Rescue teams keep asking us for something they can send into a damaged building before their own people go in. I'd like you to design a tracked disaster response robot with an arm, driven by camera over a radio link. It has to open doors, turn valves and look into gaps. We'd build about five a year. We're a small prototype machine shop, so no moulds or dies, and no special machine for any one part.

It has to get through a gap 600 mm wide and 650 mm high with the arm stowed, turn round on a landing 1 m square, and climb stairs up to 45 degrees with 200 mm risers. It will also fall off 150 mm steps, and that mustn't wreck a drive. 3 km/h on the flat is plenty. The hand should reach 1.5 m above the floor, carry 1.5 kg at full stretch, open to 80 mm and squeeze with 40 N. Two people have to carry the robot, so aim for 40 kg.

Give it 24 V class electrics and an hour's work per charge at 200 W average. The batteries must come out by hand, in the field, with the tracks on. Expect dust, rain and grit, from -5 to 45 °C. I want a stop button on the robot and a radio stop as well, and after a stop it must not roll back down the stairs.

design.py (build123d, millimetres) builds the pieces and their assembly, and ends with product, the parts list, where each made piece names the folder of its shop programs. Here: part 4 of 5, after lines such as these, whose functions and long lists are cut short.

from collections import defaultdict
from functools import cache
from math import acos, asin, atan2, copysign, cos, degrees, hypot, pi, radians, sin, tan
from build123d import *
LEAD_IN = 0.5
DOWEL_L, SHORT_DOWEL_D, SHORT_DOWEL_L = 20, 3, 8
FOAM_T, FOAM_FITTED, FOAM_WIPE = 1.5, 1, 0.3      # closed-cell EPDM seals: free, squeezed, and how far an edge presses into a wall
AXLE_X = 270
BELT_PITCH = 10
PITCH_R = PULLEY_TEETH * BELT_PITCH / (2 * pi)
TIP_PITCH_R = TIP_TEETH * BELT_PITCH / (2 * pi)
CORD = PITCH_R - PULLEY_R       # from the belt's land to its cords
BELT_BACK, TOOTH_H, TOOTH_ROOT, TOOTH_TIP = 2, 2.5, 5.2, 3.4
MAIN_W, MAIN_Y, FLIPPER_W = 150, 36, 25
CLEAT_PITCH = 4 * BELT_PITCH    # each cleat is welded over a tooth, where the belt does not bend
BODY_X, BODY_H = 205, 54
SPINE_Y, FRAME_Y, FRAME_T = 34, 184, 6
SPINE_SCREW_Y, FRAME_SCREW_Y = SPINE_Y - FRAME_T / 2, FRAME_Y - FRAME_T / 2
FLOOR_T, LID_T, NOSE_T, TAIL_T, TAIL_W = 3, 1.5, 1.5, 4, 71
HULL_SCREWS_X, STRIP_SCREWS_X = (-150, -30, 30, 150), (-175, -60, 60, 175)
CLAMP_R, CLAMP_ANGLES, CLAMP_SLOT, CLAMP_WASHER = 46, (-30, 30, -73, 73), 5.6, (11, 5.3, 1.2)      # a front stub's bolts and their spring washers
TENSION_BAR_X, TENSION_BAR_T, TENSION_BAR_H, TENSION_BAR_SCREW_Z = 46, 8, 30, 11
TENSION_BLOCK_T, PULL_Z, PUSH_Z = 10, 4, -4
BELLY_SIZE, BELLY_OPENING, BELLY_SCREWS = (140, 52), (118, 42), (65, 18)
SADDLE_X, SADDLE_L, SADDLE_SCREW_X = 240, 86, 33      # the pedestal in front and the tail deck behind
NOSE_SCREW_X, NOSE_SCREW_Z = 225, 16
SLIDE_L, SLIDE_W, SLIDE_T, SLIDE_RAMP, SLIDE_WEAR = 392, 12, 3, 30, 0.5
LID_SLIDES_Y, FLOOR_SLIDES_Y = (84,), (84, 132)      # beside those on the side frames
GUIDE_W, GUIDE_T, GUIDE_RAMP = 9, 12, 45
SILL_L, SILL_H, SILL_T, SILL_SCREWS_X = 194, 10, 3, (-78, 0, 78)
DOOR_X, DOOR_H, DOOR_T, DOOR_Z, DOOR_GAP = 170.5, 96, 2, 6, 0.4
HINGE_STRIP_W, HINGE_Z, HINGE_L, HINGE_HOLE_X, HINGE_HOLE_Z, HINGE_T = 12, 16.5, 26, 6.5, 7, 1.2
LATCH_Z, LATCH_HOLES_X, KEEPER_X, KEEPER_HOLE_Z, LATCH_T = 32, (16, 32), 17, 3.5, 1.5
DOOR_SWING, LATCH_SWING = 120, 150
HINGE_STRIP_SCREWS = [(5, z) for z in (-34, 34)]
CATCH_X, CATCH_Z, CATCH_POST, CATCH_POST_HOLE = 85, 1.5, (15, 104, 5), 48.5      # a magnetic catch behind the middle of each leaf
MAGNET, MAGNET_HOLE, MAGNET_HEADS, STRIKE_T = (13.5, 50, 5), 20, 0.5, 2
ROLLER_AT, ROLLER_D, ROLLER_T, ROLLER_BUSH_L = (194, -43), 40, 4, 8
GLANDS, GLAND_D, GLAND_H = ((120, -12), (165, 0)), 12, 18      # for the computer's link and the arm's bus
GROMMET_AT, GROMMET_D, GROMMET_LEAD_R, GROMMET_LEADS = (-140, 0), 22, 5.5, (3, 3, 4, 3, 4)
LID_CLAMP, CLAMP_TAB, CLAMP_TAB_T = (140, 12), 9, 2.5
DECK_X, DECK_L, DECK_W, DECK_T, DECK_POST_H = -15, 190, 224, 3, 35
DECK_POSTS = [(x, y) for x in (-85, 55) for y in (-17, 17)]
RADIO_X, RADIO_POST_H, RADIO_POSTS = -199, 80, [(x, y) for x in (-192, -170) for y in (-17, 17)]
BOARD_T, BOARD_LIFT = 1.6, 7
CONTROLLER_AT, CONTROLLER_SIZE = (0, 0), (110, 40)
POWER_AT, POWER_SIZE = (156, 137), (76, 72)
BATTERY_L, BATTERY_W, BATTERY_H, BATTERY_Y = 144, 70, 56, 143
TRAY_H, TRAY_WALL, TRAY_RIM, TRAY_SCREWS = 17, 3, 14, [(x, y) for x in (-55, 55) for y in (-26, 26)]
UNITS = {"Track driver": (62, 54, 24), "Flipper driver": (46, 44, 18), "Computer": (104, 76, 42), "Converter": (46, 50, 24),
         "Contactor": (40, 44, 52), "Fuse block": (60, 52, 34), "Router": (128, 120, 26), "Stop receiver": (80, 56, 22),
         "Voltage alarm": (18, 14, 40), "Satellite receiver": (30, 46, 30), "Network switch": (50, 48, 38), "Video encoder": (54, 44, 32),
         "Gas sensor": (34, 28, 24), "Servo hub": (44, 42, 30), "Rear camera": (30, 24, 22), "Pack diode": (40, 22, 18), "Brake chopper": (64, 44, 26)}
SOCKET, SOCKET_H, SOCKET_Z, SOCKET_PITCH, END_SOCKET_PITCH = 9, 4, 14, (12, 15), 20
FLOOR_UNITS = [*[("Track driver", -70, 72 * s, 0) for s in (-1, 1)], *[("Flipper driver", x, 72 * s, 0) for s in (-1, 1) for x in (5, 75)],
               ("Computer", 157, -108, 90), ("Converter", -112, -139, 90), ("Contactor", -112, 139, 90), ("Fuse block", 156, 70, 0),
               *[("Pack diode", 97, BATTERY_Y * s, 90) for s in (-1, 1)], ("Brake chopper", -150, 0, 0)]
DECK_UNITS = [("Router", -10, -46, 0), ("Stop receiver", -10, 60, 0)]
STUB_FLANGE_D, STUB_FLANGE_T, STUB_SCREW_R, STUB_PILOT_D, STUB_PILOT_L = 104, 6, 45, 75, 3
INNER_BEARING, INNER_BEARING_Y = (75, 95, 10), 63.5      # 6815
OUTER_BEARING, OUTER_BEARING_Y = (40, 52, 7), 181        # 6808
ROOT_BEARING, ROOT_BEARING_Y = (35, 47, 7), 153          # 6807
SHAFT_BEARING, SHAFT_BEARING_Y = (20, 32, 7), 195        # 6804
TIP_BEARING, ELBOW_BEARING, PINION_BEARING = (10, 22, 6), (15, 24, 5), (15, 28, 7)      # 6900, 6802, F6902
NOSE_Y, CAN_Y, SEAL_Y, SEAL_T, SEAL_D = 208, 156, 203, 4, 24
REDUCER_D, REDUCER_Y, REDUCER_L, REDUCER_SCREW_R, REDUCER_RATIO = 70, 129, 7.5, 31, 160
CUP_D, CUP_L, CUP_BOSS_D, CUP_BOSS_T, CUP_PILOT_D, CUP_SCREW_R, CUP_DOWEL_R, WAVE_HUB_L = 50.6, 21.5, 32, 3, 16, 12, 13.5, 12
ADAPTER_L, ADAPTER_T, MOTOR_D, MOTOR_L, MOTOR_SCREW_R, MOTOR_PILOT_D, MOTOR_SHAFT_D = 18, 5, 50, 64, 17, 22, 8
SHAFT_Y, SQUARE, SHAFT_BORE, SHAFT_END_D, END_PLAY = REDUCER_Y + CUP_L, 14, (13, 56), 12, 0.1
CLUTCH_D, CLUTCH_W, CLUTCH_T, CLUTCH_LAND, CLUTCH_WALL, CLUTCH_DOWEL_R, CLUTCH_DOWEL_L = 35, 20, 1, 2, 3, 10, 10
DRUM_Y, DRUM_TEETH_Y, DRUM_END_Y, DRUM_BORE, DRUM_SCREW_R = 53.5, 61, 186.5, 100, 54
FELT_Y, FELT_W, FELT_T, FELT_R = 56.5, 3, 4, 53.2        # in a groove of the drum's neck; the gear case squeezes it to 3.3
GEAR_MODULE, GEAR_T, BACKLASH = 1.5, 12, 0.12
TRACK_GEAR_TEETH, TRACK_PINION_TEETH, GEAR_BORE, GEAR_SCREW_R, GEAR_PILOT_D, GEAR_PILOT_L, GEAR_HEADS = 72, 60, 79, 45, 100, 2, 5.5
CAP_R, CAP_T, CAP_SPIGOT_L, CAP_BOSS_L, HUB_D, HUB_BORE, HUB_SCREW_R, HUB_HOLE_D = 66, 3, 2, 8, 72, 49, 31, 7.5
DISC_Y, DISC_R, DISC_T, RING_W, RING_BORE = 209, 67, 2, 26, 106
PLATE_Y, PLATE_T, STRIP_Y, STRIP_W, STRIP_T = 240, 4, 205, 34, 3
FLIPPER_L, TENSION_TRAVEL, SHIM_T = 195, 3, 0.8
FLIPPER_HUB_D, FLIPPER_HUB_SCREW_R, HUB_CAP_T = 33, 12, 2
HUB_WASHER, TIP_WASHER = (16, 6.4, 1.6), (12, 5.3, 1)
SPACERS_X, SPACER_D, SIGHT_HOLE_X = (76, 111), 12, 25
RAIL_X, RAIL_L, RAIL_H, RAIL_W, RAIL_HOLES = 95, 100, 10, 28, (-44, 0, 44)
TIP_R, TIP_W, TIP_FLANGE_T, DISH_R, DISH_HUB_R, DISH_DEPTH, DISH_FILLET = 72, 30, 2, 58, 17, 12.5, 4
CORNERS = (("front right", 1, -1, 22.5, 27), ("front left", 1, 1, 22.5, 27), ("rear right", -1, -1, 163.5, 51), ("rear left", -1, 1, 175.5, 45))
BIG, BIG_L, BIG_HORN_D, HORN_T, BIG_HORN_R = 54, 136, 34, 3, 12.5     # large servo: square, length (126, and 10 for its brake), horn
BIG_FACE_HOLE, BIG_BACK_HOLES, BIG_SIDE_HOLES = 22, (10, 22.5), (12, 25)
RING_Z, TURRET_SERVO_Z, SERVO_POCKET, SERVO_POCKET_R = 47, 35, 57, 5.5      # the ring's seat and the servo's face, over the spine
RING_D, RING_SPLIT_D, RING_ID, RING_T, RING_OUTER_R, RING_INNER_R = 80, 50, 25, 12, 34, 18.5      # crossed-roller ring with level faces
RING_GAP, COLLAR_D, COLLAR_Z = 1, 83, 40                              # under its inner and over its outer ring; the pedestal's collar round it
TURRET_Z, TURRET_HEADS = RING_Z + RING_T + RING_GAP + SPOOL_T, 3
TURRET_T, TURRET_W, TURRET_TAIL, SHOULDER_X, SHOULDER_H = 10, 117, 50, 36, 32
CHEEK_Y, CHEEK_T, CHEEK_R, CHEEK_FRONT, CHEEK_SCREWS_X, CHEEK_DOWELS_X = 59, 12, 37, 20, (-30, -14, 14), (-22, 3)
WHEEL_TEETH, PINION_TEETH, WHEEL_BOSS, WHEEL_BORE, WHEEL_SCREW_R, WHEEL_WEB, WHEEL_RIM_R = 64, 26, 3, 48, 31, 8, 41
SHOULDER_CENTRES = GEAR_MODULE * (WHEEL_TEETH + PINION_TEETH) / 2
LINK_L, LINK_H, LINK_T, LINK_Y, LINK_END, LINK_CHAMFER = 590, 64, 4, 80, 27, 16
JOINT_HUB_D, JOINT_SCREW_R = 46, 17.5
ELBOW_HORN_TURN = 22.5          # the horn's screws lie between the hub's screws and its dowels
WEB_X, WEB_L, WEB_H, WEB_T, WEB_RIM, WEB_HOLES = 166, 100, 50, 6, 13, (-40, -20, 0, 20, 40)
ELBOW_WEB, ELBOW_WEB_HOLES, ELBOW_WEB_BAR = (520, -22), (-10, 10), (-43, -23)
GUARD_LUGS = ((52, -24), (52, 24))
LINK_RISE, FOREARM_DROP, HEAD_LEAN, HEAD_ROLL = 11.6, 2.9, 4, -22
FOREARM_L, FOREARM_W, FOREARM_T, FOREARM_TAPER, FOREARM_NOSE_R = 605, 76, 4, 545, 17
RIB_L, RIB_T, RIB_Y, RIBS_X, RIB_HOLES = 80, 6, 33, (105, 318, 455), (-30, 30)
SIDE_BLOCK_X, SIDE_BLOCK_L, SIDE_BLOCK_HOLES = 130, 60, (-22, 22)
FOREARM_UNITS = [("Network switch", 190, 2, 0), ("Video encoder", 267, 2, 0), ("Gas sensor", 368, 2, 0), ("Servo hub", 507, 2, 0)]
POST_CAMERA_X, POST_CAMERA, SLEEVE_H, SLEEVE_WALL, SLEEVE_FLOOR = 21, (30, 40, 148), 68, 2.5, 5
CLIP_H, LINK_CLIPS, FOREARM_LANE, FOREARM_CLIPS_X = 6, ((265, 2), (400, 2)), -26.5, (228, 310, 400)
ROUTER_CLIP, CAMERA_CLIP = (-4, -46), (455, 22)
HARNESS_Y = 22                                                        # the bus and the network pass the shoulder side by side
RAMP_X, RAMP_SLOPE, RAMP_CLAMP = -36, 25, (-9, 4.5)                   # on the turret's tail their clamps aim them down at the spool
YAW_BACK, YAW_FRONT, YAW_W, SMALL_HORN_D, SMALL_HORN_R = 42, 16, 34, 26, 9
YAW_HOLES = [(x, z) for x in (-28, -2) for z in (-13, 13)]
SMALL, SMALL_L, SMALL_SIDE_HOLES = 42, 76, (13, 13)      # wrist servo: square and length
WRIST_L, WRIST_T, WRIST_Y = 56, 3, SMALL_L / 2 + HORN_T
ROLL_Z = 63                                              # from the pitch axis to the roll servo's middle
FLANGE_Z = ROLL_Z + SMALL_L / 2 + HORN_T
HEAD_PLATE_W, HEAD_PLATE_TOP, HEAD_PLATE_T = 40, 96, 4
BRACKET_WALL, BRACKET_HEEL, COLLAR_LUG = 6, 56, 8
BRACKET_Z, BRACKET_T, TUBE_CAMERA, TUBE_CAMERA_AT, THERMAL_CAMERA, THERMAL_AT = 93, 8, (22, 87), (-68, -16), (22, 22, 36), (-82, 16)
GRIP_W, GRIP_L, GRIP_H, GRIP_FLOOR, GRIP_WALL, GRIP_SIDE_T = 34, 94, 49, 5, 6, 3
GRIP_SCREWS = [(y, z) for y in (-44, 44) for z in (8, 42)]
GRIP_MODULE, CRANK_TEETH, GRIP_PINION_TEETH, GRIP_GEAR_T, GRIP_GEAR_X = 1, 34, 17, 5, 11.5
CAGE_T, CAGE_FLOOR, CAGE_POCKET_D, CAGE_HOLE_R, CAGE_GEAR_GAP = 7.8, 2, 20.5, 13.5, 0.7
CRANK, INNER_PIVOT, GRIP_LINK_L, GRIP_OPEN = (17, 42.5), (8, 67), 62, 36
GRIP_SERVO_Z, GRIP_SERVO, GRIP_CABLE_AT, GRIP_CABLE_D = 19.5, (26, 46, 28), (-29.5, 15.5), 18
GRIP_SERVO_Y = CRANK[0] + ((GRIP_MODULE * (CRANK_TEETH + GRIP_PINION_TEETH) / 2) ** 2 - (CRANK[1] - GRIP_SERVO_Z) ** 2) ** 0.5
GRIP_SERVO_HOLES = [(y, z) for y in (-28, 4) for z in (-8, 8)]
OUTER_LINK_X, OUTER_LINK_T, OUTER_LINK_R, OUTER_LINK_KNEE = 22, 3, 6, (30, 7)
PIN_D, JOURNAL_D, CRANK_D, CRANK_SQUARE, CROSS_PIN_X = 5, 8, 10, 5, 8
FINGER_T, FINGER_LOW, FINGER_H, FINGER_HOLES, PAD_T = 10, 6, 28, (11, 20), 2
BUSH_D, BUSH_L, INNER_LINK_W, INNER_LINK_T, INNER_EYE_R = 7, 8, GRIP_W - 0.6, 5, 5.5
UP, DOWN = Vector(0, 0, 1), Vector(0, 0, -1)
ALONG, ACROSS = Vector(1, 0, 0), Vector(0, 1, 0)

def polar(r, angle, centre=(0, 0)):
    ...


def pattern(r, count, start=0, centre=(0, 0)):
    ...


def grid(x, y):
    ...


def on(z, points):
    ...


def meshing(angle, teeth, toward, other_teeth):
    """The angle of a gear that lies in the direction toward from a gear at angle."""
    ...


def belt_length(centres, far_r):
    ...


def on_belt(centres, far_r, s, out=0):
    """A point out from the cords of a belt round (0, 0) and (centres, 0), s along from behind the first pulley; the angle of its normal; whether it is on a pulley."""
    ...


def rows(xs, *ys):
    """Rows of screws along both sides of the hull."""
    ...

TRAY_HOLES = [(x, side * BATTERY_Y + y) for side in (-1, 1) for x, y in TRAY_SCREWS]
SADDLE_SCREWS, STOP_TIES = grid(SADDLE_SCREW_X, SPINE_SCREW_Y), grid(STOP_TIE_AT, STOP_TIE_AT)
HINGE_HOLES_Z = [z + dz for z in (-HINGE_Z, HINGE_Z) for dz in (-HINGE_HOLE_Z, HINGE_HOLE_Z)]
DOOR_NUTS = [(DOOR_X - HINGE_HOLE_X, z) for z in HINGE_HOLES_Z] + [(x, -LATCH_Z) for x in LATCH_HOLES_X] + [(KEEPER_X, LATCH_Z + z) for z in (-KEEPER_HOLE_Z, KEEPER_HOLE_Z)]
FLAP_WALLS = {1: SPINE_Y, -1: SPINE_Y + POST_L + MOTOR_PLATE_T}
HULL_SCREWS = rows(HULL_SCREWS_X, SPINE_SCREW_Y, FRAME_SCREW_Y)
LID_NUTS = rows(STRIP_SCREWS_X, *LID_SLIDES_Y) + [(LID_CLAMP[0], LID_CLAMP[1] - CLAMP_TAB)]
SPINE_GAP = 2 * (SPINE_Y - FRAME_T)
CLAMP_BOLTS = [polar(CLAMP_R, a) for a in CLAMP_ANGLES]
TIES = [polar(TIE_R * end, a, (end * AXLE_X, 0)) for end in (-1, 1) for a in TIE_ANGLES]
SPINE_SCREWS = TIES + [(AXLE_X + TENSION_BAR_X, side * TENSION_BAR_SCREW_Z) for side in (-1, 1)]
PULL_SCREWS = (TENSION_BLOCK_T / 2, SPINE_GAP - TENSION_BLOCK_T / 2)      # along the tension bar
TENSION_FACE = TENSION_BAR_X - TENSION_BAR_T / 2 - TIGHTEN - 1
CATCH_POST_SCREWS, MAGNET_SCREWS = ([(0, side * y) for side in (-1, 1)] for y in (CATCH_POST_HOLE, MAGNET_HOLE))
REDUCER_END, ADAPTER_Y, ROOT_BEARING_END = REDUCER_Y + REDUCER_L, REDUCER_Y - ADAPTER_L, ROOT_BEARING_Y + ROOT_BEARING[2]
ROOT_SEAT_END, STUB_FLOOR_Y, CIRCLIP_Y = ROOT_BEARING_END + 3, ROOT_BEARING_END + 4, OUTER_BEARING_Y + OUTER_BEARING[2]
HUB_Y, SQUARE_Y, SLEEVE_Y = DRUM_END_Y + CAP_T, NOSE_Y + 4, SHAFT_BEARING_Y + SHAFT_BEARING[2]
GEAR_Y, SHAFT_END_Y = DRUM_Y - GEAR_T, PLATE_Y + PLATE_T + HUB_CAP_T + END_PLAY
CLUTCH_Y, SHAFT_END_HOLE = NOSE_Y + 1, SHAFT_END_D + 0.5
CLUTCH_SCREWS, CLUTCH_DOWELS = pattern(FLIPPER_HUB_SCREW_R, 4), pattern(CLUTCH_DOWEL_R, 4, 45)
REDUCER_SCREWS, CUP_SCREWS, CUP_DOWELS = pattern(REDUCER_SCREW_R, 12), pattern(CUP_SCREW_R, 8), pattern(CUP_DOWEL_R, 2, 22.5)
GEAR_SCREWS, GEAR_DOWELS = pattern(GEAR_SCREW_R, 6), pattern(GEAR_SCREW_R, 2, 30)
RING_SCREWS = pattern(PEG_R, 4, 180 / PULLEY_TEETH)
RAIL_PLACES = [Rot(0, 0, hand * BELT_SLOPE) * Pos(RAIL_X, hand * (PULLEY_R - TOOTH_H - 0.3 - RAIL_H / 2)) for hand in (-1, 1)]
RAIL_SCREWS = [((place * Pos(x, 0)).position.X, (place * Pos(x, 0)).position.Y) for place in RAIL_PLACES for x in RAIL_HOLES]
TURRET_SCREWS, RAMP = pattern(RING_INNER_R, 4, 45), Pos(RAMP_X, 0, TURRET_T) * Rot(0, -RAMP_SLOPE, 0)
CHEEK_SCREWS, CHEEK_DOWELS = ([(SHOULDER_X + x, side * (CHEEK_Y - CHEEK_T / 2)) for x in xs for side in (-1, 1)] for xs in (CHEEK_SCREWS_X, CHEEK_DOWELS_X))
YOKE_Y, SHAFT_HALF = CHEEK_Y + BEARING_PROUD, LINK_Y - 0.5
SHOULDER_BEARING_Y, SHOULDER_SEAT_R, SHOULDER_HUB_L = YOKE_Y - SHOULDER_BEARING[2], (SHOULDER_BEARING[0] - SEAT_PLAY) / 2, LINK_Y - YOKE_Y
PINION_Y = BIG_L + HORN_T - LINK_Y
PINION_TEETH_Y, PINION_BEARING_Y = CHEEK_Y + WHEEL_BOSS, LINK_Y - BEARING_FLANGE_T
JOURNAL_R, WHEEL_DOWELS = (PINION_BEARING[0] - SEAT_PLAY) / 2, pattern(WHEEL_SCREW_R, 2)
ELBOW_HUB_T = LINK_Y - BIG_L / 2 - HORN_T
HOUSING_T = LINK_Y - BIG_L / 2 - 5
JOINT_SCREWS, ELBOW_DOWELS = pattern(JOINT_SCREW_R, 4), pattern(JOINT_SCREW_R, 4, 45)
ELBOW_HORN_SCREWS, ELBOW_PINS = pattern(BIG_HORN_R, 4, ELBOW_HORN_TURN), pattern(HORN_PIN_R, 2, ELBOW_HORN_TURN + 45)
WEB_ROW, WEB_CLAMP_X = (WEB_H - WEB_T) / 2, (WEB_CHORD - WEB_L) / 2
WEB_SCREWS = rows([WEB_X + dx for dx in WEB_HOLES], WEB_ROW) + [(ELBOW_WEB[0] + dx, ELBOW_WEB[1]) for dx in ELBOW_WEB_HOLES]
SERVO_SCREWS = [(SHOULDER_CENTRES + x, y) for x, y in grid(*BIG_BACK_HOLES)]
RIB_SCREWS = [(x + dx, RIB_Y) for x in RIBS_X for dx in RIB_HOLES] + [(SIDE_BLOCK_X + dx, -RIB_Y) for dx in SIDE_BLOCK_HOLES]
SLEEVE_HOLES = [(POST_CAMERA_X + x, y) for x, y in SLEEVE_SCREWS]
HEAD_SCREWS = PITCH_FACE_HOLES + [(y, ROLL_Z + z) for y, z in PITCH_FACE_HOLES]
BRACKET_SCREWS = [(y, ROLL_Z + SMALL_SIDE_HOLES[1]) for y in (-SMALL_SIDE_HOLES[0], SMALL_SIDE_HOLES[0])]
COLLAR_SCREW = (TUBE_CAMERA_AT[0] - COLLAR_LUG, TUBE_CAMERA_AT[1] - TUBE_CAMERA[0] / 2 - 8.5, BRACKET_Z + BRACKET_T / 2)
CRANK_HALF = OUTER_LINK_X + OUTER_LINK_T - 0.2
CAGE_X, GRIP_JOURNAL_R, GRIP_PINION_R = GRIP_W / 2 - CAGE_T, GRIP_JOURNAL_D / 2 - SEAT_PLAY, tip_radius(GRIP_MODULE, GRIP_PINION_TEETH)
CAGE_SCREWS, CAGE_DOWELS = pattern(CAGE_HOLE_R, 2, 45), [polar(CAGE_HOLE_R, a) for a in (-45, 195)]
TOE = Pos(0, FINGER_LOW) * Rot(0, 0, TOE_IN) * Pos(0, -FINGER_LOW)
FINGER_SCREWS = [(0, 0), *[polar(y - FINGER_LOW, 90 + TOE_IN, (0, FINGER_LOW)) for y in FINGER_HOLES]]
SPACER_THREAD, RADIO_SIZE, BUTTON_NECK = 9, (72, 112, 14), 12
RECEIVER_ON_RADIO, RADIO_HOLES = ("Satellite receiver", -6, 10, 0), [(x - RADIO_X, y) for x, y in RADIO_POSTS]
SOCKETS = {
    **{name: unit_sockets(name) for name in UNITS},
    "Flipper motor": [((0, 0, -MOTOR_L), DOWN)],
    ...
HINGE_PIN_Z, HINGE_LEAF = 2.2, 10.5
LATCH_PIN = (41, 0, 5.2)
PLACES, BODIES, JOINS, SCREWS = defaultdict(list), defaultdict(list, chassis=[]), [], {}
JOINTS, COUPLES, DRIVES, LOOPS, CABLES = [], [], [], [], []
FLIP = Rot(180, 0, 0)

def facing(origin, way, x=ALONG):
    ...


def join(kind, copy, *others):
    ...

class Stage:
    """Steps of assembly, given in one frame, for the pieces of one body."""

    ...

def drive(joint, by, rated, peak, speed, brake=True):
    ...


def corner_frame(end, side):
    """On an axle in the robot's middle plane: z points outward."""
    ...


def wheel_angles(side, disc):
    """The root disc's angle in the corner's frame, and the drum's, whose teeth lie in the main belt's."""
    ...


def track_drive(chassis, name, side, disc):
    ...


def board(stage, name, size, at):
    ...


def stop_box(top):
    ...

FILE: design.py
def lid_with_deck(top):
    lid = top.bench()
    plate = lid.put("Lid")
    lid.clinch(plate, LID_NUTS)
    for name, end in (("Front flap seal", 1), ("Rear flap seal", -1)):
        middle = (FLAP_WALLS[end] + FRAME_Y - FRAME_T) / 2
        places = [facing((end * (BODY_X - LID_T - FOAM_T), side * middle, -2 * BODY_H - FOAM_WIPE), ALONG * end, ACROSS * end) for side in (-1, 1)]
        join("glue", plate, *lid.step([lid.copy(name, place) for place in places], ALONG * -end, 20))
    join("snap", lid.put("Grommet", Pos(*GROMMET_AT, 0)), plate)
    lid.each("Cable gland", on(LID_T, GLANDS))
    lid.each("Gland nut", on(-4, GLANDS), DOWN)
    lid.clamps([LID_CLAMP], LID_T)
    lid.each("Deck spacer", on(LID_T, DECK_POSTS))
    lid.each("Radio post", on(LID_T, RADIO_POSTS))
    lid.screws("Button", 4, 8, on(0, [*DECK_POSTS, *RADIO_POSTS]), DOWN)
    top.fit(lid, "lid", UP, 130)
    top.screws("Button", 3, 10, on(LID_T, HULL_SCREWS))
    strips(top.at(Pos(0, 0, LID_T)), LID_SLIDES_Y, 8)
    mast = top.at(Pos(RADIO_X, 0, LID_T + RADIO_POST_H))
    mast.put("Radio")
    mast.screws("Sunk", 4, 20, on(RADIO_SIZE[2], RADIO_HOLES))
    mast.units([RECEIVER_ON_RADIO], RADIO_SIZE[2])
    deck = top.at(Pos(0, 0, LID_T + DECK_POST_H))
    deck.put("Deck", Pos(DECK_X, 0, 0))
    deck.screws("Sunk", 4, 10, on(DECK_T, DECK_POSTS))
    router, _ = deck.units(DECK_UNITS, DECK_T)
    join("glue", router, deck.put("Cable clip", Pos(*ROUTER_CLIP, DECK_T + UNITS["Router"][2])))


def strips(face, slides, length):
    """On the lid's top or the floor's underside, which is z = 0."""
    face.each("Guide strip", on(0, rows([0], SPINE_SCREW_Y)), UP, 15)
    face.screws("Sunk", 3, 20, on(GUIDE_T, rows(STRIP_SCREWS_X, SPINE_SCREW_Y)))
    face.each("Slide strip", on(0, rows([0], *slides, FRAME_SCREW_Y)), UP, 15)
    face.screws("Sunk", 3, length, on(SLIDE_T - SLIDE_WEAR, rows(STRIP_SCREWS_X, *slides)))
    face.screws("Sunk", 3, 12, on(SLIDE_T - SLIDE_WEAR, rows(STRIP_SCREWS_X, FRAME_SCREW_Y)))


def spine(chassis):
    frame = chassis.bench(facing((0, SPINE_Y, 0), -ACROSS))
    frame.put("Left spine plate")
    frame.each("Spine tie", on(FRAME_T, TIES))
    nose = frame.at(Pos(AXLE_X, 0, FRAME_T))
    nose.put("Tension bar", Pos(TENSION_BAR_X, 0, 0))
    frame.screws("Sunk", 4, 16, on(0, SPINE_SCREWS), DOWN)
    nose.each("Tension block", [(0, 0, z - TENSION_BLOCK_T / 2) for z in PULL_SCREWS], -ALONG, 30)
    nose.screws("Button", 5, 25, [(TENSION_BAR_X + TENSION_BAR_T / 2, PULL_Z, z) for z in PULL_SCREWS], ALONG)
    nose.screws("Set", 5, 12, [(TENSION_FACE + 12, PUSH_Z, z) for z in PULL_SCREWS], ALONG)
    frame.put("Right spine plate", Pos(0, 0, FRAME_T + SPINE_GAP))
    frame.screws("Sunk", 4, 16, on(2 * SPINE_Y, SPINE_SCREWS))
    chassis.fit(frame, "spine", UP, 130)


def nose_covers(chassis):
    """Behind the front one, the belts are tensioned."""
    for end in (-1, 1):
        nose = chassis.at(Pos(end * AXLE_X, 0, 0) * Rot(0, 0, 90 - 90 * end))
        nose.put("Nose cover", way=ALONG, travel=130)
        nose.screws("Button", 3, 8, [(NOSE_SCREW_X - AXLE_X, s * SPINE_SCREW_Y, -BODY_H - NOSE_T) for s in (-1, 1)], DOWN)
        nose.screws("Button", 3, 8, [(BODY_H + NOSE_T, s * SPINE_SCREW_Y, NOSE_SCREW_Z) for s in (-1, 1)], ALONG)


def side_frame(chassis, side):
    wall = chassis.bench(facing((0, side * (FRAME_Y - FRAME_T), 0), ACROSS * side, ALONG * -side))
    wall.put("Side frame")
    for end in (-1, 1):
        catch = wall.at(Pos(end * CATCH_X, CATCH_Z))
        catch.put("Catch post", Pos(0, 0, -CATCH_POST[2]), DOWN)
        catch.screws("Button", 3, 10, on(-CATCH_POST[2], CATCH_POST_SCREWS), DOWN)
        catch.put("Door magnet")
        catch.screws("Sunk", 3, 10, on(MAGNET[2] - MAGNET_HEADS, MAGNET_SCREWS))
    chassis.fit(wall, ("right", "left")[side > 0] + " side frame", UP, 130)


def body(chassis):
    floor, top = chassis.at(Pos(0, 0, -BODY_H)), chassis.at(Pos(0, 0, BODY_H))
    under = floor.at(Pos(0, 0, -FLOOR_T) * FLIP)
    floor.put("Floor", Pos(0, 0, -FLOOR_T))
    spine(chassis)
    under.screws("Button", 3, 10, on(0, rows(HULL_SCREWS_X, SPINE_SCREW_Y)))
    pinions = {side: track_drive(chassis, name.split()[1] + " track", side, disc) for name, end, side, _, disc in CORNERS if end < 0}
    floor.units(FLOOR_UNITS, 0)
    belly = floor.bench(Pos(0, 0, -FLOOR_T - FOAM_FITTED))
    join("glue", belly.put("Belly plate", Pos(0, 0, -FLOOR_T)), belly.put("Belly gasket"))
    board(belly, "Controller board", CONTROLLER_SIZE, CONTROLLER_AT)
    join("glue", "Controller board-1", belly.put("Tilt sensor", Pos(*CONTROLLER_AT, BOARD_LIFT + BOARD_T)))      # soldered
    floor.fit(belly, "belly plate", DOWN)
    under.screws("Sunk", 3, 8, on(FOAM_FITTED + FLOOR_T, grid(*BELLY_SCREWS)))
    board(floor, "Power board", POWER_SIZE, POWER_AT)
    trays = [floor.put("Battery tray", Pos(0, side * BATTERY_Y, 0) * Rot(0, 0, 90 - 90 * side), UP, 130) for side in (-1, 1)]
    floor.screws("Button", 3, 6, on(TRAY_WALL, TRAY_HOLES))
    for side in (1, -1):
        side_frame(chassis, side)
    under.screws("Button", 3, 10, on(0, rows(HULL_SCREWS_X, FRAME_SCREW_Y)))
    strips(under, FLOOR_SLIDES_Y, 6)
    stop_box(top)
    lid_with_deck(top)
    return pinions, trays


def axle(chassis, name, end, side, flipper, disc):
    """Stub with the flipper drive in it, and the drum."""
    at, joint = chassis.at(corner_frame(end, side)), name + " flipper"
    turn = Rot(0, 0, -side * flipper)
    out = at.bench(turn, joint)
    shaft = out.put("Flipper shaft", Pos(0, 0, SHAFT_Y))
    inner, root = out.bearing("6807", Pos(0, 0, ROOT_BEARING_Y), joint, "chassis", UP, 100)
    join("press", shaft, inner, *out.each("Spring pin", on(SHAFT_Y - CUP_BOSS_T, CUP_DOWELS), DOWN))
    output = out.put("Reducer output", Pos(0, 0, REDUCER_Y), DOWN)
    out.screws("Cap", 5, 10, on(SHAFT_Y - CUP_BOSS_T, CUP_SCREWS), DOWN)
    motor = at.bench(Pos(0, 0, ADAPTER_Y))
    motor.put("Motor adapter")
    unit = motor.unit([("Flipper motor", Location()), ("Flipper rotor", Location(), joint + " rotor")], DOWN)
    motor.screws("Sunk", 4, 12, on(ADAPTER_T, pattern(MOTOR_SCREW_R, 3)))
    wave = motor.put("Wave generator", Pos(0, 0, ADAPTER_L), body=joint + " rotor")
    join("glue", wave, unit[1])      # the key drives its hub; retaining compound holds that endwise
    hollow = at.bench()
    stub = hollow.put("Stub", Pos(0, 0, SPINE_Y))
    hollow.fit(out, joint + " shaft", DOWN, 220)
    join("glue", stub, root)      # slides in with retaining compound
    hollow.put("Reducer housing", Pos(0, 0, REDUCER_Y), DOWN, 120)
    hollow.fit(motor, joint + " motor", DOWN, 120)
    hollow.screws("Cap", 3, 35, on(CAN_Y, REDUCER_SCREWS))
    inner, outer = hollow.bearing("6804", Pos(0, 0, SHAFT_BEARING_Y), joint, "chassis", UP, 70)
    join("press", shaft, inner)
    join("press", stub, outer, hollow.put("Shaft seal", Pos(0, 0, SEAL_Y)))
    at.fit(hollow, name + " stub")
    if end > 0:
        at.each("Clamp washer", on(SPINE_Y + STUB_FLANGE_T, CLAMP_BOLTS))
        at.screws("Cap", 5, 25, on(SPINE_Y + STUB_FLANGE_T + CLAMP_WASHER[2], CLAMP_BOLTS))
    else:
        at.screws("Sunk", 4, 12, on(SPINE_Y + STUB_FLANGE_T, pattern(STUB_SCREW_R, 6)))
    wheel = at.bench(Rot(0, 0, wheel_angles(side, disc)[1]), name + " drum")
    drum = wheel.put("Drum", Pos(0, 0, DRUM_Y))
    inner, outer = wheel.bearing("6815", Pos(0, 0, INNER_BEARING_Y), "chassis", wheel.body, UP, 130)
    join("press", drum, outer)
    join("press", stub, inner)
    gear = None
    if end < 0:
        wheel.step([wheel.copy("Felt seal", Pos(0, 0, FELT_Y))], in_place="wound")
        join("press", drum, *wheel.each("Dowel", on(INNER_BEARING_Y - DOWEL_L - 0.5, GEAR_DOWELS), DOWN))
        gear = wheel.put("Track gear", Pos(0, 0, GEAR_Y), DOWN)
        wheel.screws("Cap", 4, 16, on(GEAR_Y + GEAR_HEADS, GEAR_SCREWS), DOWN)
    at.fit(wheel, name + " drum", UP, 210)
    at.hinge(joint, "chassis", joint, (0, 0, SHAFT_BEARING_Y), UP * -side * end)
    at.hinge(joint + " rotor", "chassis", joint + " rotor", (0, 0, REDUCER_Y), UP * -side * end)
    COUPLES.append({"follows": joint + " rotor", "drive": joint, "ratio": -REDUCER_RATIO, "between": [wave, output], "unit": True})
    drive(joint, unit, 40, 92, 90)
    return stub, drum, gear


def cleated(stage, belt_name, cleat_name, centres, far_r, width, first):
    """A belt from z = 0 to its width, with its cleats welded on; the first lies over the tooth that is so far along."""
    band, runs, count = stage.put(belt_name), defaultdict(list), round(belt_length(centres, far_r) / CLEAT_PITCH)
    for k in range(count):
        s = first + k * belt_length(centres, far_r) / count
        point, angle, bent = on_belt(centres, far_r, s, BELT_BACK - CORD)
        out = Vector(polar(1, angle))
        runs[round(angle, 2)].append(stage.copy(cleat_name, facing(Vector(*point, width / 2) - out * 0.15 * bent, out, out.cross(DOWN))))
    for angle, cleats in runs.items():
        join("weld", band, *stage.step(cleats, Vector(polar(1, angle)), 20))
    return band


def slip_clutch(arm):
    """Pressed together on the bench, and tried there for 100 to 125 N m."""
    clutch = arm.bench()
    hub = clutch.put("Flipper hub", Pos(0, 0, SQUARE_Y))
    ring = clutch.put("Tolerance ring", Pos(0, 0, CLUTCH_Y + CLUTCH_LAND))
    cup = clutch.put("Clutch cup", Pos(0, 0, CLUTCH_Y))
    join("press", ring, hub, cup)
    join("press", cup, *clutch.each("Clutch dowel", on(PLATE_Y + PLATE_T - CLUTCH_DOWEL_L - 0.2, CLUTCH_DOWELS)))
    arm.fit(clutch, arm.body + " clutch")


def flipper_unit(chassis, name, end, side, flipper, disc, stub):
    at, joint = chassis.at(corner_frame(end, side)), name + " flipper"
    wheel = at.at(Rot(0, 0, wheel_angles(side, disc)[0]), name + " drum")
    end_cap = wheel.bench()
    cap = end_cap.put("Drum cap", Pos(0, 0, DRUM_END_Y))
    _, outer = end_cap.bearing("6808", Pos(0, 0, OUTER_BEARING_Y), "chassis", wheel.body)
    join("press", cap, outer)
    wheel.fit(end_cap, name + " cap", UP, 70)
    wheel.screws("Button", 4, 12, on(HUB_Y, pattern(DRUM_SCREW_R, 6, 4.5)))
    join("snap", at.put("Circlip", Pos(0, 0, CIRCLIP_Y)), stub)
    wheel.put("Root hub", Pos(0, 0, HUB_Y))
    pulley = wheel.bench(Pos(0, 0, DISC_Y))
    ring = pulley.put("Root ring", Pos(0, 0, DISC_T))
    pulley.put("Inner disc", way=DOWN)
    pulley.screws("Sunk", 2.5, 8, on(0, RING_SCREWS), DOWN)
    wheel.fit(pulley, name + " root pulley")
    wheel.screws("Cap", 4, 30, on(DISC_Y + DISC_T, pattern(HUB_SCREW_R, 6)))
    arm, face = at.at(Rot(0, 0, -side * flipper), joint), PLATE_Y + PLATE_T
    slip_clutch(arm)
    wheel.put("Outer disc", Pos(0, 0, DISC_Y + DISC_T + RING_W))
    wheel.screws("Sunk", 2.5, 8, on(DISC_Y + 2 * DISC_T + RING_W, RING_SCREWS))
    plate = arm.bench()
    plate.put("Flipper plate", Pos(0, 0, PLATE_Y))
    plate.step([plate.copy("Flipper rail", Pos(0, 0, PLATE_Y - RAIL_W) * place) for place in RAIL_PLACES], DOWN)
    plate.screws("Button", 3, 16, on(face, RAIL_SCREWS))
    arm.fit(plate, joint + " plate")
    arm.put("Hub cap", Pos(0, 0, face))
    arm.screws("Button", 4, 12, on(face + HUB_CAP_T, CLUTCH_SCREWS))
    arm.put("Hub washer", Pos(0, 0, SHAFT_END_Y))
    arm.screws("Button", 6, 12, [(0, 0, SHAFT_END_Y + HUB_WASHER[2])])
    fork, spacers = arm.bench(), [(x, 0) for x in SPACERS_X]
    tip = fork.at(Pos(FLIPPER_L, 0, DISC_Y))
    idler = tip.put("Tip wheel", body=name + " tip wheel")
    rings = [tip.bearing("6900", Pos(0, 0, z), joint, name + " tip wheel", way) for z, way in ((0, DOWN), (TIP_W - TIP_BEARING[2], UP))]
    join("press", idler, *[outer for _, outer in rings])
    tip.put("Tip axle", Pos(0, 0, -1), DOWN)
    tip.put("Shim", Pos(0, 0, TIP_W))
    fork.put("Flipper strip", Pos(0, 0, STRIP_Y), DOWN)
    fork.each("Flipper spacer", on(STRIP_Y + STRIP_T, spacers))
    fork.screws("Button", 4, 10, on(STRIP_Y, spacers), DOWN)
    fork.screws("Button", 5, 10, [(FLIPPER_L, 0, STRIP_Y)], DOWN)
    arm.fit(fork, joint + " tip", ALONG, 170)
    arm.screws("Button", 4, 10, on(face, spacers))
    if end > 0:
        arm.put("Tip washer", Pos(FLIPPER_L, 0, face))
    arm.screws("Button", 5, 12, [(FLIPPER_L, 0, face + TIP_WASHER[2] * (end > 0))])
    track = arm.bench(Pos(0, 0, DISC_Y + DISC_T + (RING_W - FLIPPER_W) / 2))
    band = cleated(track, "Flipper belt", "Flipper cleat", FLIPPER_L, TIP_PITCH_R, FLIPPER_W, 1.5 * BELT_PITCH * -side * end)
    # The belt is endless and has its cleats welded on the bench: it is laid round the root pulley, and the tip wheel is hooked in before its screws
    arm.step([band], in_place="wound")
    arm.steps += track.steps[1:]
    arm.hinge(name + " tip wheel", joint, name + " tip wheel", (FLIPPER_L, 0, DISC_Y + TIP_W / 2), UP * side)
    COUPLES.append({"follows": name + " tip wheel", "drive": name + " drum" if end > 0 else name.split()[1] + " track", "between": [idler, ring], "belt": band})


def running_gear(chassis, pinions):
    axles = {(end, side): axle(chassis, name, end, side, flipper, disc) for name, end, side, flipper, disc in CORNERS}
    for side, hand in ((-1, "right"), (1, "left")):
        rear = chassis.at(corner_frame(-1, side))
        track = rear.bench(Pos(0, 0, MAIN_Y))      # belts and cleats run round, but are listed with the body that carries their pulleys
        band = cleated(track, "Main belt", "Main cleat", 2 * AXLE_X, PITCH_R, MAIN_W, 0)
        rear.fit(track, hand + " belt", UP, 220)
        rear.hinge(hand + " track", "chassis", f"rear {hand} drum", (0, 0, REDUCER_Y), UP * side)
        rear.hinge(f"front {hand} drum", "chassis", f"front {hand} drum", (2 * AXLE_X, 0, REDUCER_Y), UP * side)
        COUPLES.append({"follows": f"front {hand} drum", "drive": hand + " track", "between": [axles[1, side][1], axles[-1, side][1]], "belt": band})
        COUPLES.append({"follows": hand + " track pinion", "drive": hand + " track", "ratio": -TRACK_GEAR_TEETH / TRACK_PINION_TEETH, "between": [pinions[side], axles[-1, side][2]]})
    for name, end, side, flipper, disc in CORNERS:
        flipper_unit(chassis, name, end, side, flipper, disc, axles[end, side][0])

def hatch(chassis, side, tray):
    """Battery, doors and belt guides of one side."""
    bay = chassis.at(Pos(0, side * BATTERY_Y, TRAY_H - BODY_H) * Rot(0, 0, 90 - 90 * side))
    battery = bay.put("Battery", way=ACROSS, travel=120)
    join("tie", bay.step([bay.copy("Battery strap")], in_place="tied")[0], battery, tray)      # closed by hook and loop
    sill = chassis.at(facing((0, side * FRAME_Y, SILL_H / 2 - BODY_H), ACROSS * side))
    sill.put("Sill")
    sill.screws("Button", 3, 8, [(x, 0, SILL_T) for x in SILL_SCREWS_X])
    names = [f"{name} door" for name, _, hand, *_ in CORNERS[::-1] if hand == side]
    leaves = [chassis.at(facing((0, side * (FRAME_Y + FOAM_FITTED), DOOR_Z), ACROSS * side, ALONG * end), name) for end, name in zip((-1, 1), names)]
    keepers = []
    for leaf in leaves:
        post = leaf.at(body="chassis")
        post.put("Hinge strip", Pos(DOOR_X, 0, -FOAM_FITTED))
        post.screws("Button", 3, 8, [(DOOR_X + x, z, DOOR_T) for x, z in HINGE_STRIP_SCREWS])
        door = leaf.bench()
        sheet = door.put("Door")
        door.clinch(sheet, DOOR_NUTS)
        join("glue", sheet, door.put("Door seal", Pos(0, 0, -FOAM_T), DOWN))
        join("glue", sheet, door.put("Strike", Pos(CATCH_X, (CATCH_Z - DOOR_Z) * leaf.way(ACROSS)[2], -STRIKE_T), DOWN))
        leaf.fit(door, leaf.body)
        for z in (-HINGE_Z, HINGE_Z):
            leaf.unit([("Hinge fixed leaf", Pos(DOOR_X, z, DOOR_T), "chassis"), ("Hinge door leaf", Pos(DOOR_X, z, DOOR_T))])
        post.screws("Button", 3, 10, [(DOOR_X + HINGE_HOLE_X, z, DOOR_T + HINGE_T) for z in HINGE_HOLES_Z])
        leaf.screws("Button", 3, 5, [(DOOR_X - HINGE_HOLE_X, z, DOOR_T + HINGE_T) for z in HINGE_HOLES_Z])
        keepers.append(leaf.put("Keeper", Pos(0, LATCH_Z, DOOR_T)))
        leaf.screws("Button", 3, 5, [(KEEPER_X, LATCH_Z + z, DOOR_T + LATCH_T) for z in (-KEEPER_HOLE_Z, KEEPER_HOLE_Z)])
    for leaf, keeper in zip(leaves, keepers[::-1]):
        latch, name = leaf.at(Pos(0, -LATCH_Z, DOOR_T)), leaf.body + " latch"
        base, lever = latch.unit([("Latch base", Location()), ("Latch lever", Location(), name)])
        latch.screws("Button", 3, 5, [(x, 0, LATCH_T) for x in LATCH_HOLES_X])
        leaf.hinge(leaf.body, "chassis", leaf.body, (DOOR_X, 0, DOOR_T + HINGE_PIN_Z), ACROSS, [0, DOOR_SWING], holds_by="hand", after={n + " latch": 90 for n in names})
        latch.hinge(name, leaf.body, name, LATCH_PIN, ACROSS, [0, LATCH_SWING], holds_by=[lever, keeper])
    for end in (-1, 1):
        guide = chassis.at(facing((end * ROLLER_AT[0], side * FRAME_Y, ROLLER_AT[1]), ACROSS * side, ALONG * end))
        guide.put("Roller bush", travel=12)
        guide.put("Guide roller", Pos(0, 0, ROLLER_BUSH_L - ROLLER_T - 0.1), travel=12)
        guide.put("Scraper", Pos(0, 0, ROLLER_BUSH_L) if end * side < 0 else Pos(0, 0, ROLLER_BUSH_L + DOOR_T) * FLIP, travel=8)
        guide.screws("Button", 4, 16, [(0, 0, ROLLER_BUSH_L + DOOR_T)])


def turret(chassis):
    base = chassis.at(Pos(SADDLE_X, 0, BODY_H))
    block = base.bench()
    unit = block.unit([("Arm servo", Pos(0, 0, TURRET_SERVO_Z) * Rot(0, 0, 180)), ("Arm servo horn", Pos(0, 0, TURRET_SERVO_Z), "turret")])
    join("glue", unit[0], *block.step([block.copy("Servo seal", Pos(0, 0, 2))], in_place="wound"))
    block.put("Pedestal")
    block.screws("Cap", 3, 16, on(RING_Z - 4, grid(BIG_FACE_HOLE, BIG_FACE_HOLE)))
    base.fit(block, "pedestal", UP, 130)
    base.screws("Cap", 4, 50, on(COLLAR_Z, SADDLE_SCREWS))
    turning = base.at(body="turret")
    turning.put("Turret coupling", Pos(0, 0, TURRET_SERVO_Z + HORN_T))
    turning.screws("Cap", 4, 12, on(RING_Z - 4.5, pattern(BIG_HORN_R, 4)))
    base.unit([("Turret outer ring", Pos(0, 0, RING_Z)), ("Turret inner ring", Pos(0, 0, RING_Z), "turret")])
    base.screws("Cap", 4, 14, on(RING_Z + RING_T - 4.5, pattern(RING_OUTER_R, 6)))
    base.hinge("turret", "chassis", "turret", (0, 0, RING_Z), UP, [-170, 170])
    drive("turret", unit, 40, 44.7, 60)
    turning.put("Cable spool", Pos(0, 0, RING_Z + RING_T))
    table = turning.at(Pos(0, 0, TURRET_Z))
    yoke, centre = table.bench(), Vector(SHOULDER_X, 0, TURRET_T + SHOULDER_H)
    join("press", yoke.put("Turret plate"), *yoke.each("Short dowel", on(TURRET_T - SHORT_DOWEL_L / 2, CHEEK_DOWELS)))
    cheeks = [yoke.put(name, facing(centre + ACROSS * y, -ACROSS)) for name, y in (("Near cheek", CHEEK_T - CHEEK_Y), ("Far cheek", CHEEK_Y))]
    yoke.screws("Sunk", 4, 20, on(0, CHEEK_SCREWS), DOWN)
    table.fit(yoke, "yoke")
    table.screws("Cap", 5, 30, on(TURRET_T - TURRET_HEADS, TURRET_SCREWS))
    table.at(RAMP).clamps(rows(RAMP_CLAMP[:1], RAMP_CLAMP[1]), 0, 1)
    axis = table.at(facing(centre, ACROSS))
    link, seat = axis.at(Rot(0, 0, 180 + LINK_RISE), "upper link"), Pos(0, 0, SHOULDER_BEARING_Y)
    join("press", cheeks[0], axis.at(FLIP).bearing("6004", seat, "upper link", "turret")[1])
    link.put("Shoulder shaft", travel=150)
    join("press", cheeks[1], axis.bearing("6004", seat, "upper link", "turret", UP, 40)[1], *axis.each("Dowel", on(CHEEK_Y - CHEEK_T, WHEEL_DOWELS)))
    wheel = axis.put("Shoulder wheel", Pos(0, 0, CHEEK_Y))
    axis.screws("Cap", 4, 20, on(CHEEK_Y + WHEEL_WEB, pattern(WHEEL_SCREW_R, 4, 45)))
    for turn in (FLIP, Location()):
        link.at(turn).put("Shoulder hub", Pos(0, 0, YOKE_Y))
    axis.hinge("shoulder", "turret", "upper link", limits=[0, 180])
    return table, link, wheel


def upper_link(link, wheel):
    near, outside = link.bench(), LINK_Y + LINK_T
    plate = near.put("Near link plate", Pos(0, 0, -outside))
    join("glue", plate, *near.each("Cable clip", on(-LINK_Y, LINK_CLIPS)))
    turn = Pos(SHOULDER_CENTRES, 0, PINION_Y - HORN_T) * Rot(0, 0, meshing(-180 - LINK_RISE, WHEEL_TEETH, 0, PINION_TEETH))
    unit = near.unit([("Arm servo", Pos(SHOULDER_CENTRES, 0, PINION_Y - HORN_T)), ("Arm servo horn", turn, "shoulder pinion")])
    near.screws("Sunk", 4, 10, on(-outside, SERVO_SCREWS), DOWN)
    output = near.at(turn, "shoulder pinion")
    pinion = output.put("Shoulder pinion", Pos(0, 0, HORN_T))
    output.screws("Cap", 4, 25, on(HORN_T + PINION_TEETH_Y + GEAR_T - PINION_Y, pattern(BIG_HORN_R, 4)))
    web = facing((WEB_X, 0, 0), ACROSS)
    near.put("Link web", web)
    near.put("Elbow web", facing((ELBOW_WEB[0], ELBOW_WEB[1] - WEB_T / 2, 0), ACROSS))
    near.screws("Sunk", 3, 10, on(-outside, WEB_SCREWS), DOWN)
    near.at(web).clamps(rows([WEB_CLAMP_X], HARNESS_Y), WEB_H / 2)
    link.fit(near, "near side of the link", DOWN, 180)
    link.screws("Sunk", 4, 12, on(-outside, JOINT_SCREWS), DOWN)
    elbow = link.at(Pos(LINK_L, 0, 0))
    fore = elbow.at(Rot(0, 0, -180 - LINK_RISE + FOREARM_DROP) * Rot(90, 0, 0), "forearm")
    servo = forearm(fore, elbow)
    elbow.screws("Sunk", 4, 12, on(-outside, JOINT_SCREWS), DOWN)
    far = link.bench()
    plate = far.put("Far link plate", Pos(0, 0, LINK_Y))
    inner, outer = far.bearing("6902", Pos(SHOULDER_CENTRES, 0, PINION_BEARING_Y), "shoulder pinion", "upper link", DOWN)
    join("press", plate, outer)
    join("glue", pinion, inner)      # slides on with retaining compound
    join("glue", plate, *far.step([far.copy("Cable clip", Pos(*at, LINK_Y) * FLIP) for at in LINK_CLIPS], DOWN))
    far.put("Gear guard", Pos(0, 0, PINION_TEETH_Y), DOWN)
    far.screws("Tapping", 2.9, 13, on(outside, GUARD_LUGS))
    housing = far.put("Elbow housing", Pos(LINK_L, 0, LINK_Y - HOUSING_T), DOWN)
    _, outer = far.bearing("6802", Pos(LINK_L, 0, LINK_Y - HOUSING_T), "forearm", "upper link", DOWN)
    join("press", housing, outer)
    far.screws("Sunk", 4, 10, on(outside, pattern(JOINT_SCREW_R, 4, 0, (LINK_L, 0))))
    link.fit(far, "far side of the link")
    link.screws("Sunk", 4, 12, on(outside, JOINT_SCREWS))
    link.screws("Sunk", 3, 10, on(outside, WEB_SCREWS))
    link.hinge("shoulder pinion", "upper link", "shoulder pinion", (SHOULDER_CENTRES, 0, PINION_TEETH_Y))
    COUPLES.append({"follows": "shoulder pinion", "drive": "shoulder", "ratio": WHEEL_TEETH / PINION_TEETH, "between": [pinion, wheel]})
    drive("shoulder", unit, 96, 107, 45)
    elbow.hinge("elbow", "upper link", "forearm", axis=DOWN, limits=[0, 180])
    drive("elbow", servo, 40, 44.7, 60)
    return fore


def forearm(fore, elbow):
    beam, half = fore.bench(), BIG / 2
    horn = Stage(elbow.frame * Pos(0, 0, -BIG_L / 2) * FLIP, "upper link", beam.steps)
    join("glue", beam.put("Forearm bottom", Pos(0, 0, -half - FOREARM_T)), *beam.each("Cable clip", [(x, FOREARM_LANE, -half) for x in FOREARM_CLIPS_X]))
    servo = beam.step([beam.copy("Arm servo", facing((0, -BIG_L / 2, 0), -ACROSS)), horn.copy("Arm servo horn", Rot(0, 0, ELBOW_HORN_TURN))])
    beam.step([beam.copy("Forearm rib", facing((x, RIB_Y + RIB_T / 2, 0), -ACROSS)) for x in RIBS_X])
    beam.put("Forearm block", facing((SIDE_BLOCK_X, RIB_T / 2 - RIB_Y, 0), -ACROSS))
    yaw = beam.unit([("Yaw servo", Pos(FOREARM_L, 0, 0), "wrist"), ("Yaw servo horns", Pos(FOREARM_L, 0, 0))])
    beam.units(FOREARM_UNITS, -half)
    top = beam.bench(Pos(0, 0, half))
    join("glue", top.put("Forearm top"), *top.step([top.copy("Cable clip", Pos(CAMERA_CLIP[0], side * CAMERA_CLIP[1]) * FLIP) for side in (-1, 1)], DOWN))
    beam.fit(top, "forearm top")
    for way in (DOWN, UP):
        z = way.Z * (half + FOREARM_T)
        beam.screws("Sunk", 3, 10, on(z, RIB_SCREWS), way)
        beam.screws("Sunk", 3, 8, on(z, pattern(SMALL_HORN_R, 4, 45, (FOREARM_L, 0))), way)
        beam.screws("Sunk", 4, 10, on(z, grid(*BIG_SIDE_HOLES)), way)
    post = beam.bench(Pos(POST_CAMERA_X, 0, half + FOREARM_T))
    post.put("Camera sleeve")
    post.put("Panoramic camera", Pos(0, 0, SLEEVE_FLOOR), UP, 80)
    post.screws("Sunk", 6, 12, [(0, 0, 0)], DOWN)
    beam.fit(post, "camera post")
    beam.screws("Button", 3, 8, on(half + FOREARM_T + SLEEVE_FLOOR, SLEEVE_HOLES))
    hub = horn.bench(Pos(0, 0, HORN_T))
    join("press", hub.put("Elbow hub"), *hub.each("Short dowel", on(ELBOW_HUB_T + LINK_T - LEAD_IN - SHORT_DOWEL_L, ELBOW_DOWELS)))
    horn.fit(hub, "elbow hub")
    horn.screws("Cap", 4, 10, on(HORN_T + ELBOW_HUB_T - 4.5, ELBOW_HORN_SCREWS))
    back = beam.at(facing((0, BIG_L / 2, 0), ACROSS))
    back.put("Elbow pin")
    back.screws("Sunk", 4, 10, on(4, grid(*BIG_BACK_HOLES)))
    fore.fit(beam, "forearm", path=[fore.way(ACROSS * (LINK_T + 2)), fore.way(UP * 120)])      # lowered beside the plate, then pushed home on its dowels
    fore.hinge("wrist yaw", "forearm", "wrist", (FOREARM_L, 0, 0), UP, [-90, 90])
    drive("wrist yaw", yaw, 8, 12, 90)
    return servo


def wrist(fore):
    at = fore.at(Pos(FOREARM_L, 0, 0), "wrist")
    lean = Pos(WRIST_L, 0, 0) * Rot(0, HEAD_LEAN - FOREARM_DROP, 0)
    head = at.bench(lean, "head")
    horns = Stage(at.frame * Pos(WRIST_L, 0, 0), "wrist", head.steps)
    pitch = head.step([head.copy("Wrist servo", facing((0, 0, 0), -ACROSS)), horns.copy("Wrist servo horns", facing((0, 0, 0), -ACROSS))])
    head.put("Head plate", facing((SMALL / 2, 0, 0), ALONG, ACROSS), ALONG)
    roll = head.unit([("Wrist servo", Pos(0, 0, ROLL_Z)), ("Wrist servo horns", Pos(0, 0, ROLL_Z) * Rot(0, 0, HEAD_ROLL), "gripper")], -ALONG)
    head.screws("Sunk", 3, 10, [(SMALL / 2 + HEAD_PLATE_T, y, z) for y, z in HEAD_SCREWS], ALONG)
    bracket = head.put("Camera bracket", way=-ALONG)
    head.screws("Cap", 3, 12, [(-SMALL / 2 - BRACKET_WALL, y, z) for y, z in BRACKET_SCREWS], -ALONG)
    join("clamp", bracket, head.put("Tube camera", Pos(*TUBE_CAMERA_AT, BRACKET_Z - 26), UP, 50))
    head.screws("Tapping", 2.9, 16, [COLLAR_SCREW], -ALONG)
    head.put("Thermal camera", Pos(*THERMAL_AT, BRACKET_Z + BRACKET_T))
    head.screws("Cap", 3, 12, [(THERMAL_AT[0], THERMAL_AT[1] + y, BRACKET_Z) for y in (-6, 6)], DOWN)
    at.fit(head, "head", ALONG, 100)
    for side in (-1, 1):
        flank = at.at(facing((0, 0, 0), ACROSS * side))
        flank.put("Yaw block", Pos(0, 0, YAW_W / 2))
        flank.put("Wrist plate", Pos(0, 0, WRIST_Y))
        flank.screws("Sunk", 3, 35, on(WRIST_Y + WRIST_T, YAW_HOLES))
        flank.screws("Sunk", 3, 8, on(WRIST_Y + WRIST_T, pattern(SMALL_HORN_R, 4, 45, (WRIST_L, 0))))
    raised = 90 - HEAD_LEAN + FOREARM_DROP
    at.hinge("wrist pitch", "wrist", "head", (WRIST_L, 0, 0), -ACROSS, [-110 - raised, 110 - raised])
    drive("wrist pitch", pitch, 8, 12, 90)
    flange = at.at(lean * Pos(0, 0, FLANGE_Z) * Rot(0, 0, HEAD_ROLL), "gripper")
    flange.hinge("wrist roll", "head", "gripper", limits=[-180 - HEAD_ROLL, 180 - HEAD_ROLL])
    drive("wrist roll", roll, 8, 12, 120)
    return flange


def gripper(flange):
    at, half = flange.at(facing((0, 0, 0), ALONG, ACROSS)), GRIP_W / 2
    outside, angle = half + GRIP_SIDE_T, 90 - GRIP_OPEN
    frame = at.put("Gripper body", Pos(0, 0, -half), ACROSS)
    flange.screws("Sunk", 3, 10, on(GRIP_FLOOR, pattern(SMALL_HORN_R, 4, 45)))
    servo_at = Pos(GRIP_SERVO_Y, GRIP_SERVO_Z)
    turn = Rot(0, 0, meshing(angle, CRANK_TEETH, degrees(atan2(GRIP_SERVO_Z - CRANK[1], GRIP_SERVO_Y - CRANK[0])), GRIP_PINION_TEETH))
    front = at.bench()
    cover = front.put("Gripper side", Pos(0, 0, half))
    join("snap", front.put("Small grommet", Pos(*GRIP_CABLE_AT, half), UP, 15), cover)
    join("press", cover, front.put("Pinion bush", servo_at * Pos(0, 0, half)))
    at.fit(front, "gripper's front")
    at.screws("Button", 3, 8, on(outside, GRIP_SCREWS))
    hands, gears = (("left", 1), ("right", -1)), []
    for hand, side in hands:
        crank = at.bench(Pos(side * CRANK[0], CRANK[1]) * Rot(0, 0, angle if side > 0 else 270 - angle), hand + " crank")
        shaft = crank.put("Crank shaft", Pos(0, 0, -CRANK_HALF))
        gears.append(crank.put("Crank gear", Pos(0, 0, GRIP_GEAR_X)))
        join("press", crank.put("Cross pin", facing((-8, 0, CROSS_PIN_X), ALONG, ACROSS), ALONG), shaft, gears[-1])
        at.fit(crank, hand + " crank", DOWN, 45)
        own = at.at(Rot(0, 90 - 90 * side, 0) * Pos(*INNER_PIVOT))
        own.put("Pivot pin", Pos(0, 0, -half), DOWN * side)
        rocker = own.bench(Rot(0, 0, angle) * Pos(0, 0, -INNER_LINK_W / 2), hand + " inner link")
        eyes = rocker.put("Inner link")
        for z, way in ((0, DOWN), (INNER_LINK_W - BUSH_L, UP)):
            join("press", eyes, *rocker.each("Link bush", [(0, 0, z), (GRIP_LINK_L, 0, z)], way, 15))
        own.fit(rocker, rocker.body, DOWN * side)
    pins = [(s * INNER_PIVOT[0], INNER_PIVOT[1]) for s in (-1, 1)]
    at.screws("Button", 3, 8, on(outside, pins))
    pinion = at.put("Gripper pinion", servo_at * Pos(0, 0, CAGE_X) * turn, DOWN, 45, "gripper pinion")
    cage = at.bench(servo_at * Pos(0, 0, CAGE_X))
    join("press", cage.put("Pinion cage"), *cage.each("Short dowel", on(CAGE_T + GRIP_SIDE_T - SHORT_DOWEL_L, CAGE_DOWELS)))
    at.fit(cage, "pinion cage", DOWN, 45)
    at.at(servo_at).screws("Button", 3, 10, on(outside, CAGE_SCREWS))
    unit = at.unit([("Gripper servo", servo_at), ("Gripper servo shaft", servo_at * turn, "gripper pinion")], DOWN, 45)
    at.put("Gripper side", Pos(0, 0, -outside), DOWN, 20)
    at.screws("Button", 3, 8, on(-outside, GRIP_SCREWS + pins + [(GRIP_SERVO_Y + y, GRIP_SERVO_Z + z) for y, z in GRIP_SERVO_HOLES[1:3]]), DOWN)
    for hand, side in hands:
        own = at.at(Rot(0, 90 - 90 * side, 0))
        finger = own.at(Pos(*polar(GRIP_LINK_L, angle, INNER_PIVOT)), hand + " finger")
        finger.put("Pivot pin", Pos(0, 0, -half))
        tip = finger.put("Finger", TOE * Pos(0, 0, -half), ACROSS)
        join("glue", tip, finger.put("Finger pad", TOE * facing((-FINGER_T / 2, FINGER_LOW + FINGER_H / 2, 0), -ALONG, ACROSS), -ALONG, 20))
        crank = own.at(Pos(*CRANK) * Rot(0, 0, angle), hand + " crank")
        for way in (UP, DOWN):
            finger.put("Finger cheek", Pos(0, 0, half if way.Z > 0 else -outside), way, 20)
            finger.screws("Button", 3, 8, on(way.Z * outside, FINGER_SCREWS), way)
        crank.put("Crank pin", Pos(GRIP_LINK_L, 0, -OUTER_LINK_X))
        for way in (UP, DOWN):
            z = way.Z * (OUTER_LINK_X + OUTER_LINK_T)
            crank.put("Outer link", Pos(0, 0, OUTER_LINK_X if way.Z > 0 else z), way, 15)
            crank.put("Washer", facing((0, 0, z), way), way, 15)
            crank.screws("Button", 3, 8, [(0, 0, z + 0.5 * way.Z), (GRIP_LINK_L, 0, z)], way)
        name = "grip" if side > 0 else "right crank"
        crank.hinge(name, "gripper", crank.body, axis=DOWN, limits=[-GRIP_OPEN - 0.9, 16.5] if side > 0 else None)
        crank.hinge(hand + " knuckle", crank.body, finger.body, (GRIP_LINK_L, 0, 0))
        own.hinge(hand + " inner link", "gripper", hand + " inner link", (*INNER_PIVOT, 0), DOWN)
        LOOPS.append({"between": [finger.body, hand + " inner link"], "at": finger.point(0, 0, 0), "axis": finger.way(UP)})
    at.hinge("gripper pinion", "gripper", "gripper pinion", (GRIP_SERVO_Y, GRIP_SERVO_Z, GRIP_GEAR_X), DOWN)
    COUPLES.append({"follows": "right crank", "drive": "grip", "ratio": 1, "between": gears[::-1]})
    COUPLES.append({"follows": "gripper pinion", "drive": "grip", "ratio": -CRANK_TEETH / GRIP_PINION_TEETH, "between": [pinion, gears[0]]})
    drive("grip", unit, 6.5, 7.8, 25, False)
    return {"on": frame, "at": flange.point(0, 0, INNER_PIVOT[1] + GRIP_LINK_L + FINGER_HOLES[1]), "payload_kg": 1.5}


def body_of(copy):
    return next(name for name, members in BODIES.items() if copy in members)


def end_on(copy, at, way):
    name, number = copy.rsplit("-", 1)
    there = Stage(PLACES[name][int(number) - 1], body_of(copy))
    return there.body, Vector(there.point(*at)), Vector(there.way(way))


def port(copy, k=0):
    """The mouth of a bought part's socket."""
    at, way = SOCKETS[copy.rsplit("-", 1)[0]][k]
    return end_on(copy, Vector(at) + way * SOCKET_H, way)


def cable(d, start, end, leads, *via, finish="black rubber", bend=4):
    """Leaves each socket straight, by its lead, and rounds every corner between them."""
    corners = [(start[0], start[1] + start[2] * leads[0]), *via, (end[0], end[1] + end[2] * leads[1])]
    line = [start[1], *[p for _, p in corners], end[1]]
    ways, runs = [(b - a).normalized() for a, b in zip(line, line[1:])], [(b - a).length for a, b in zip(line, line[1:])]
    turns = [0, *[tan(radians(a.get_angle(b)) / 2) for a, b in zip(ways, ways[1:])], 0]
    through = [(start[0], start[1], ways[0])]
    for k, (link, p) in enumerate(corners):
        reach = turns[k + 1] * min(bend * d, *[runs[i] / max(turns[i] + turns[i + 1], 0.001) for i in (k, k + 1)])
        through += [(link, p - ways[k] * reach, ways[k]), (link, p + ways[k + 1] * reach, ways[k + 1])]
    through.append((end[0], end[1], ways[-1]))
    through = [through[0], *[b for a, b in zip(through, through[1:-1]) if min((b[1] - a[1]).length, (b[1] - end[1]).length) > 2], through[-1]]
    CABLES.append({"d": d, "finish": finish, "through": [[link, [round(v, 2) for v in p], [round(v, 4) for v in way]] for link, p, way in through]})
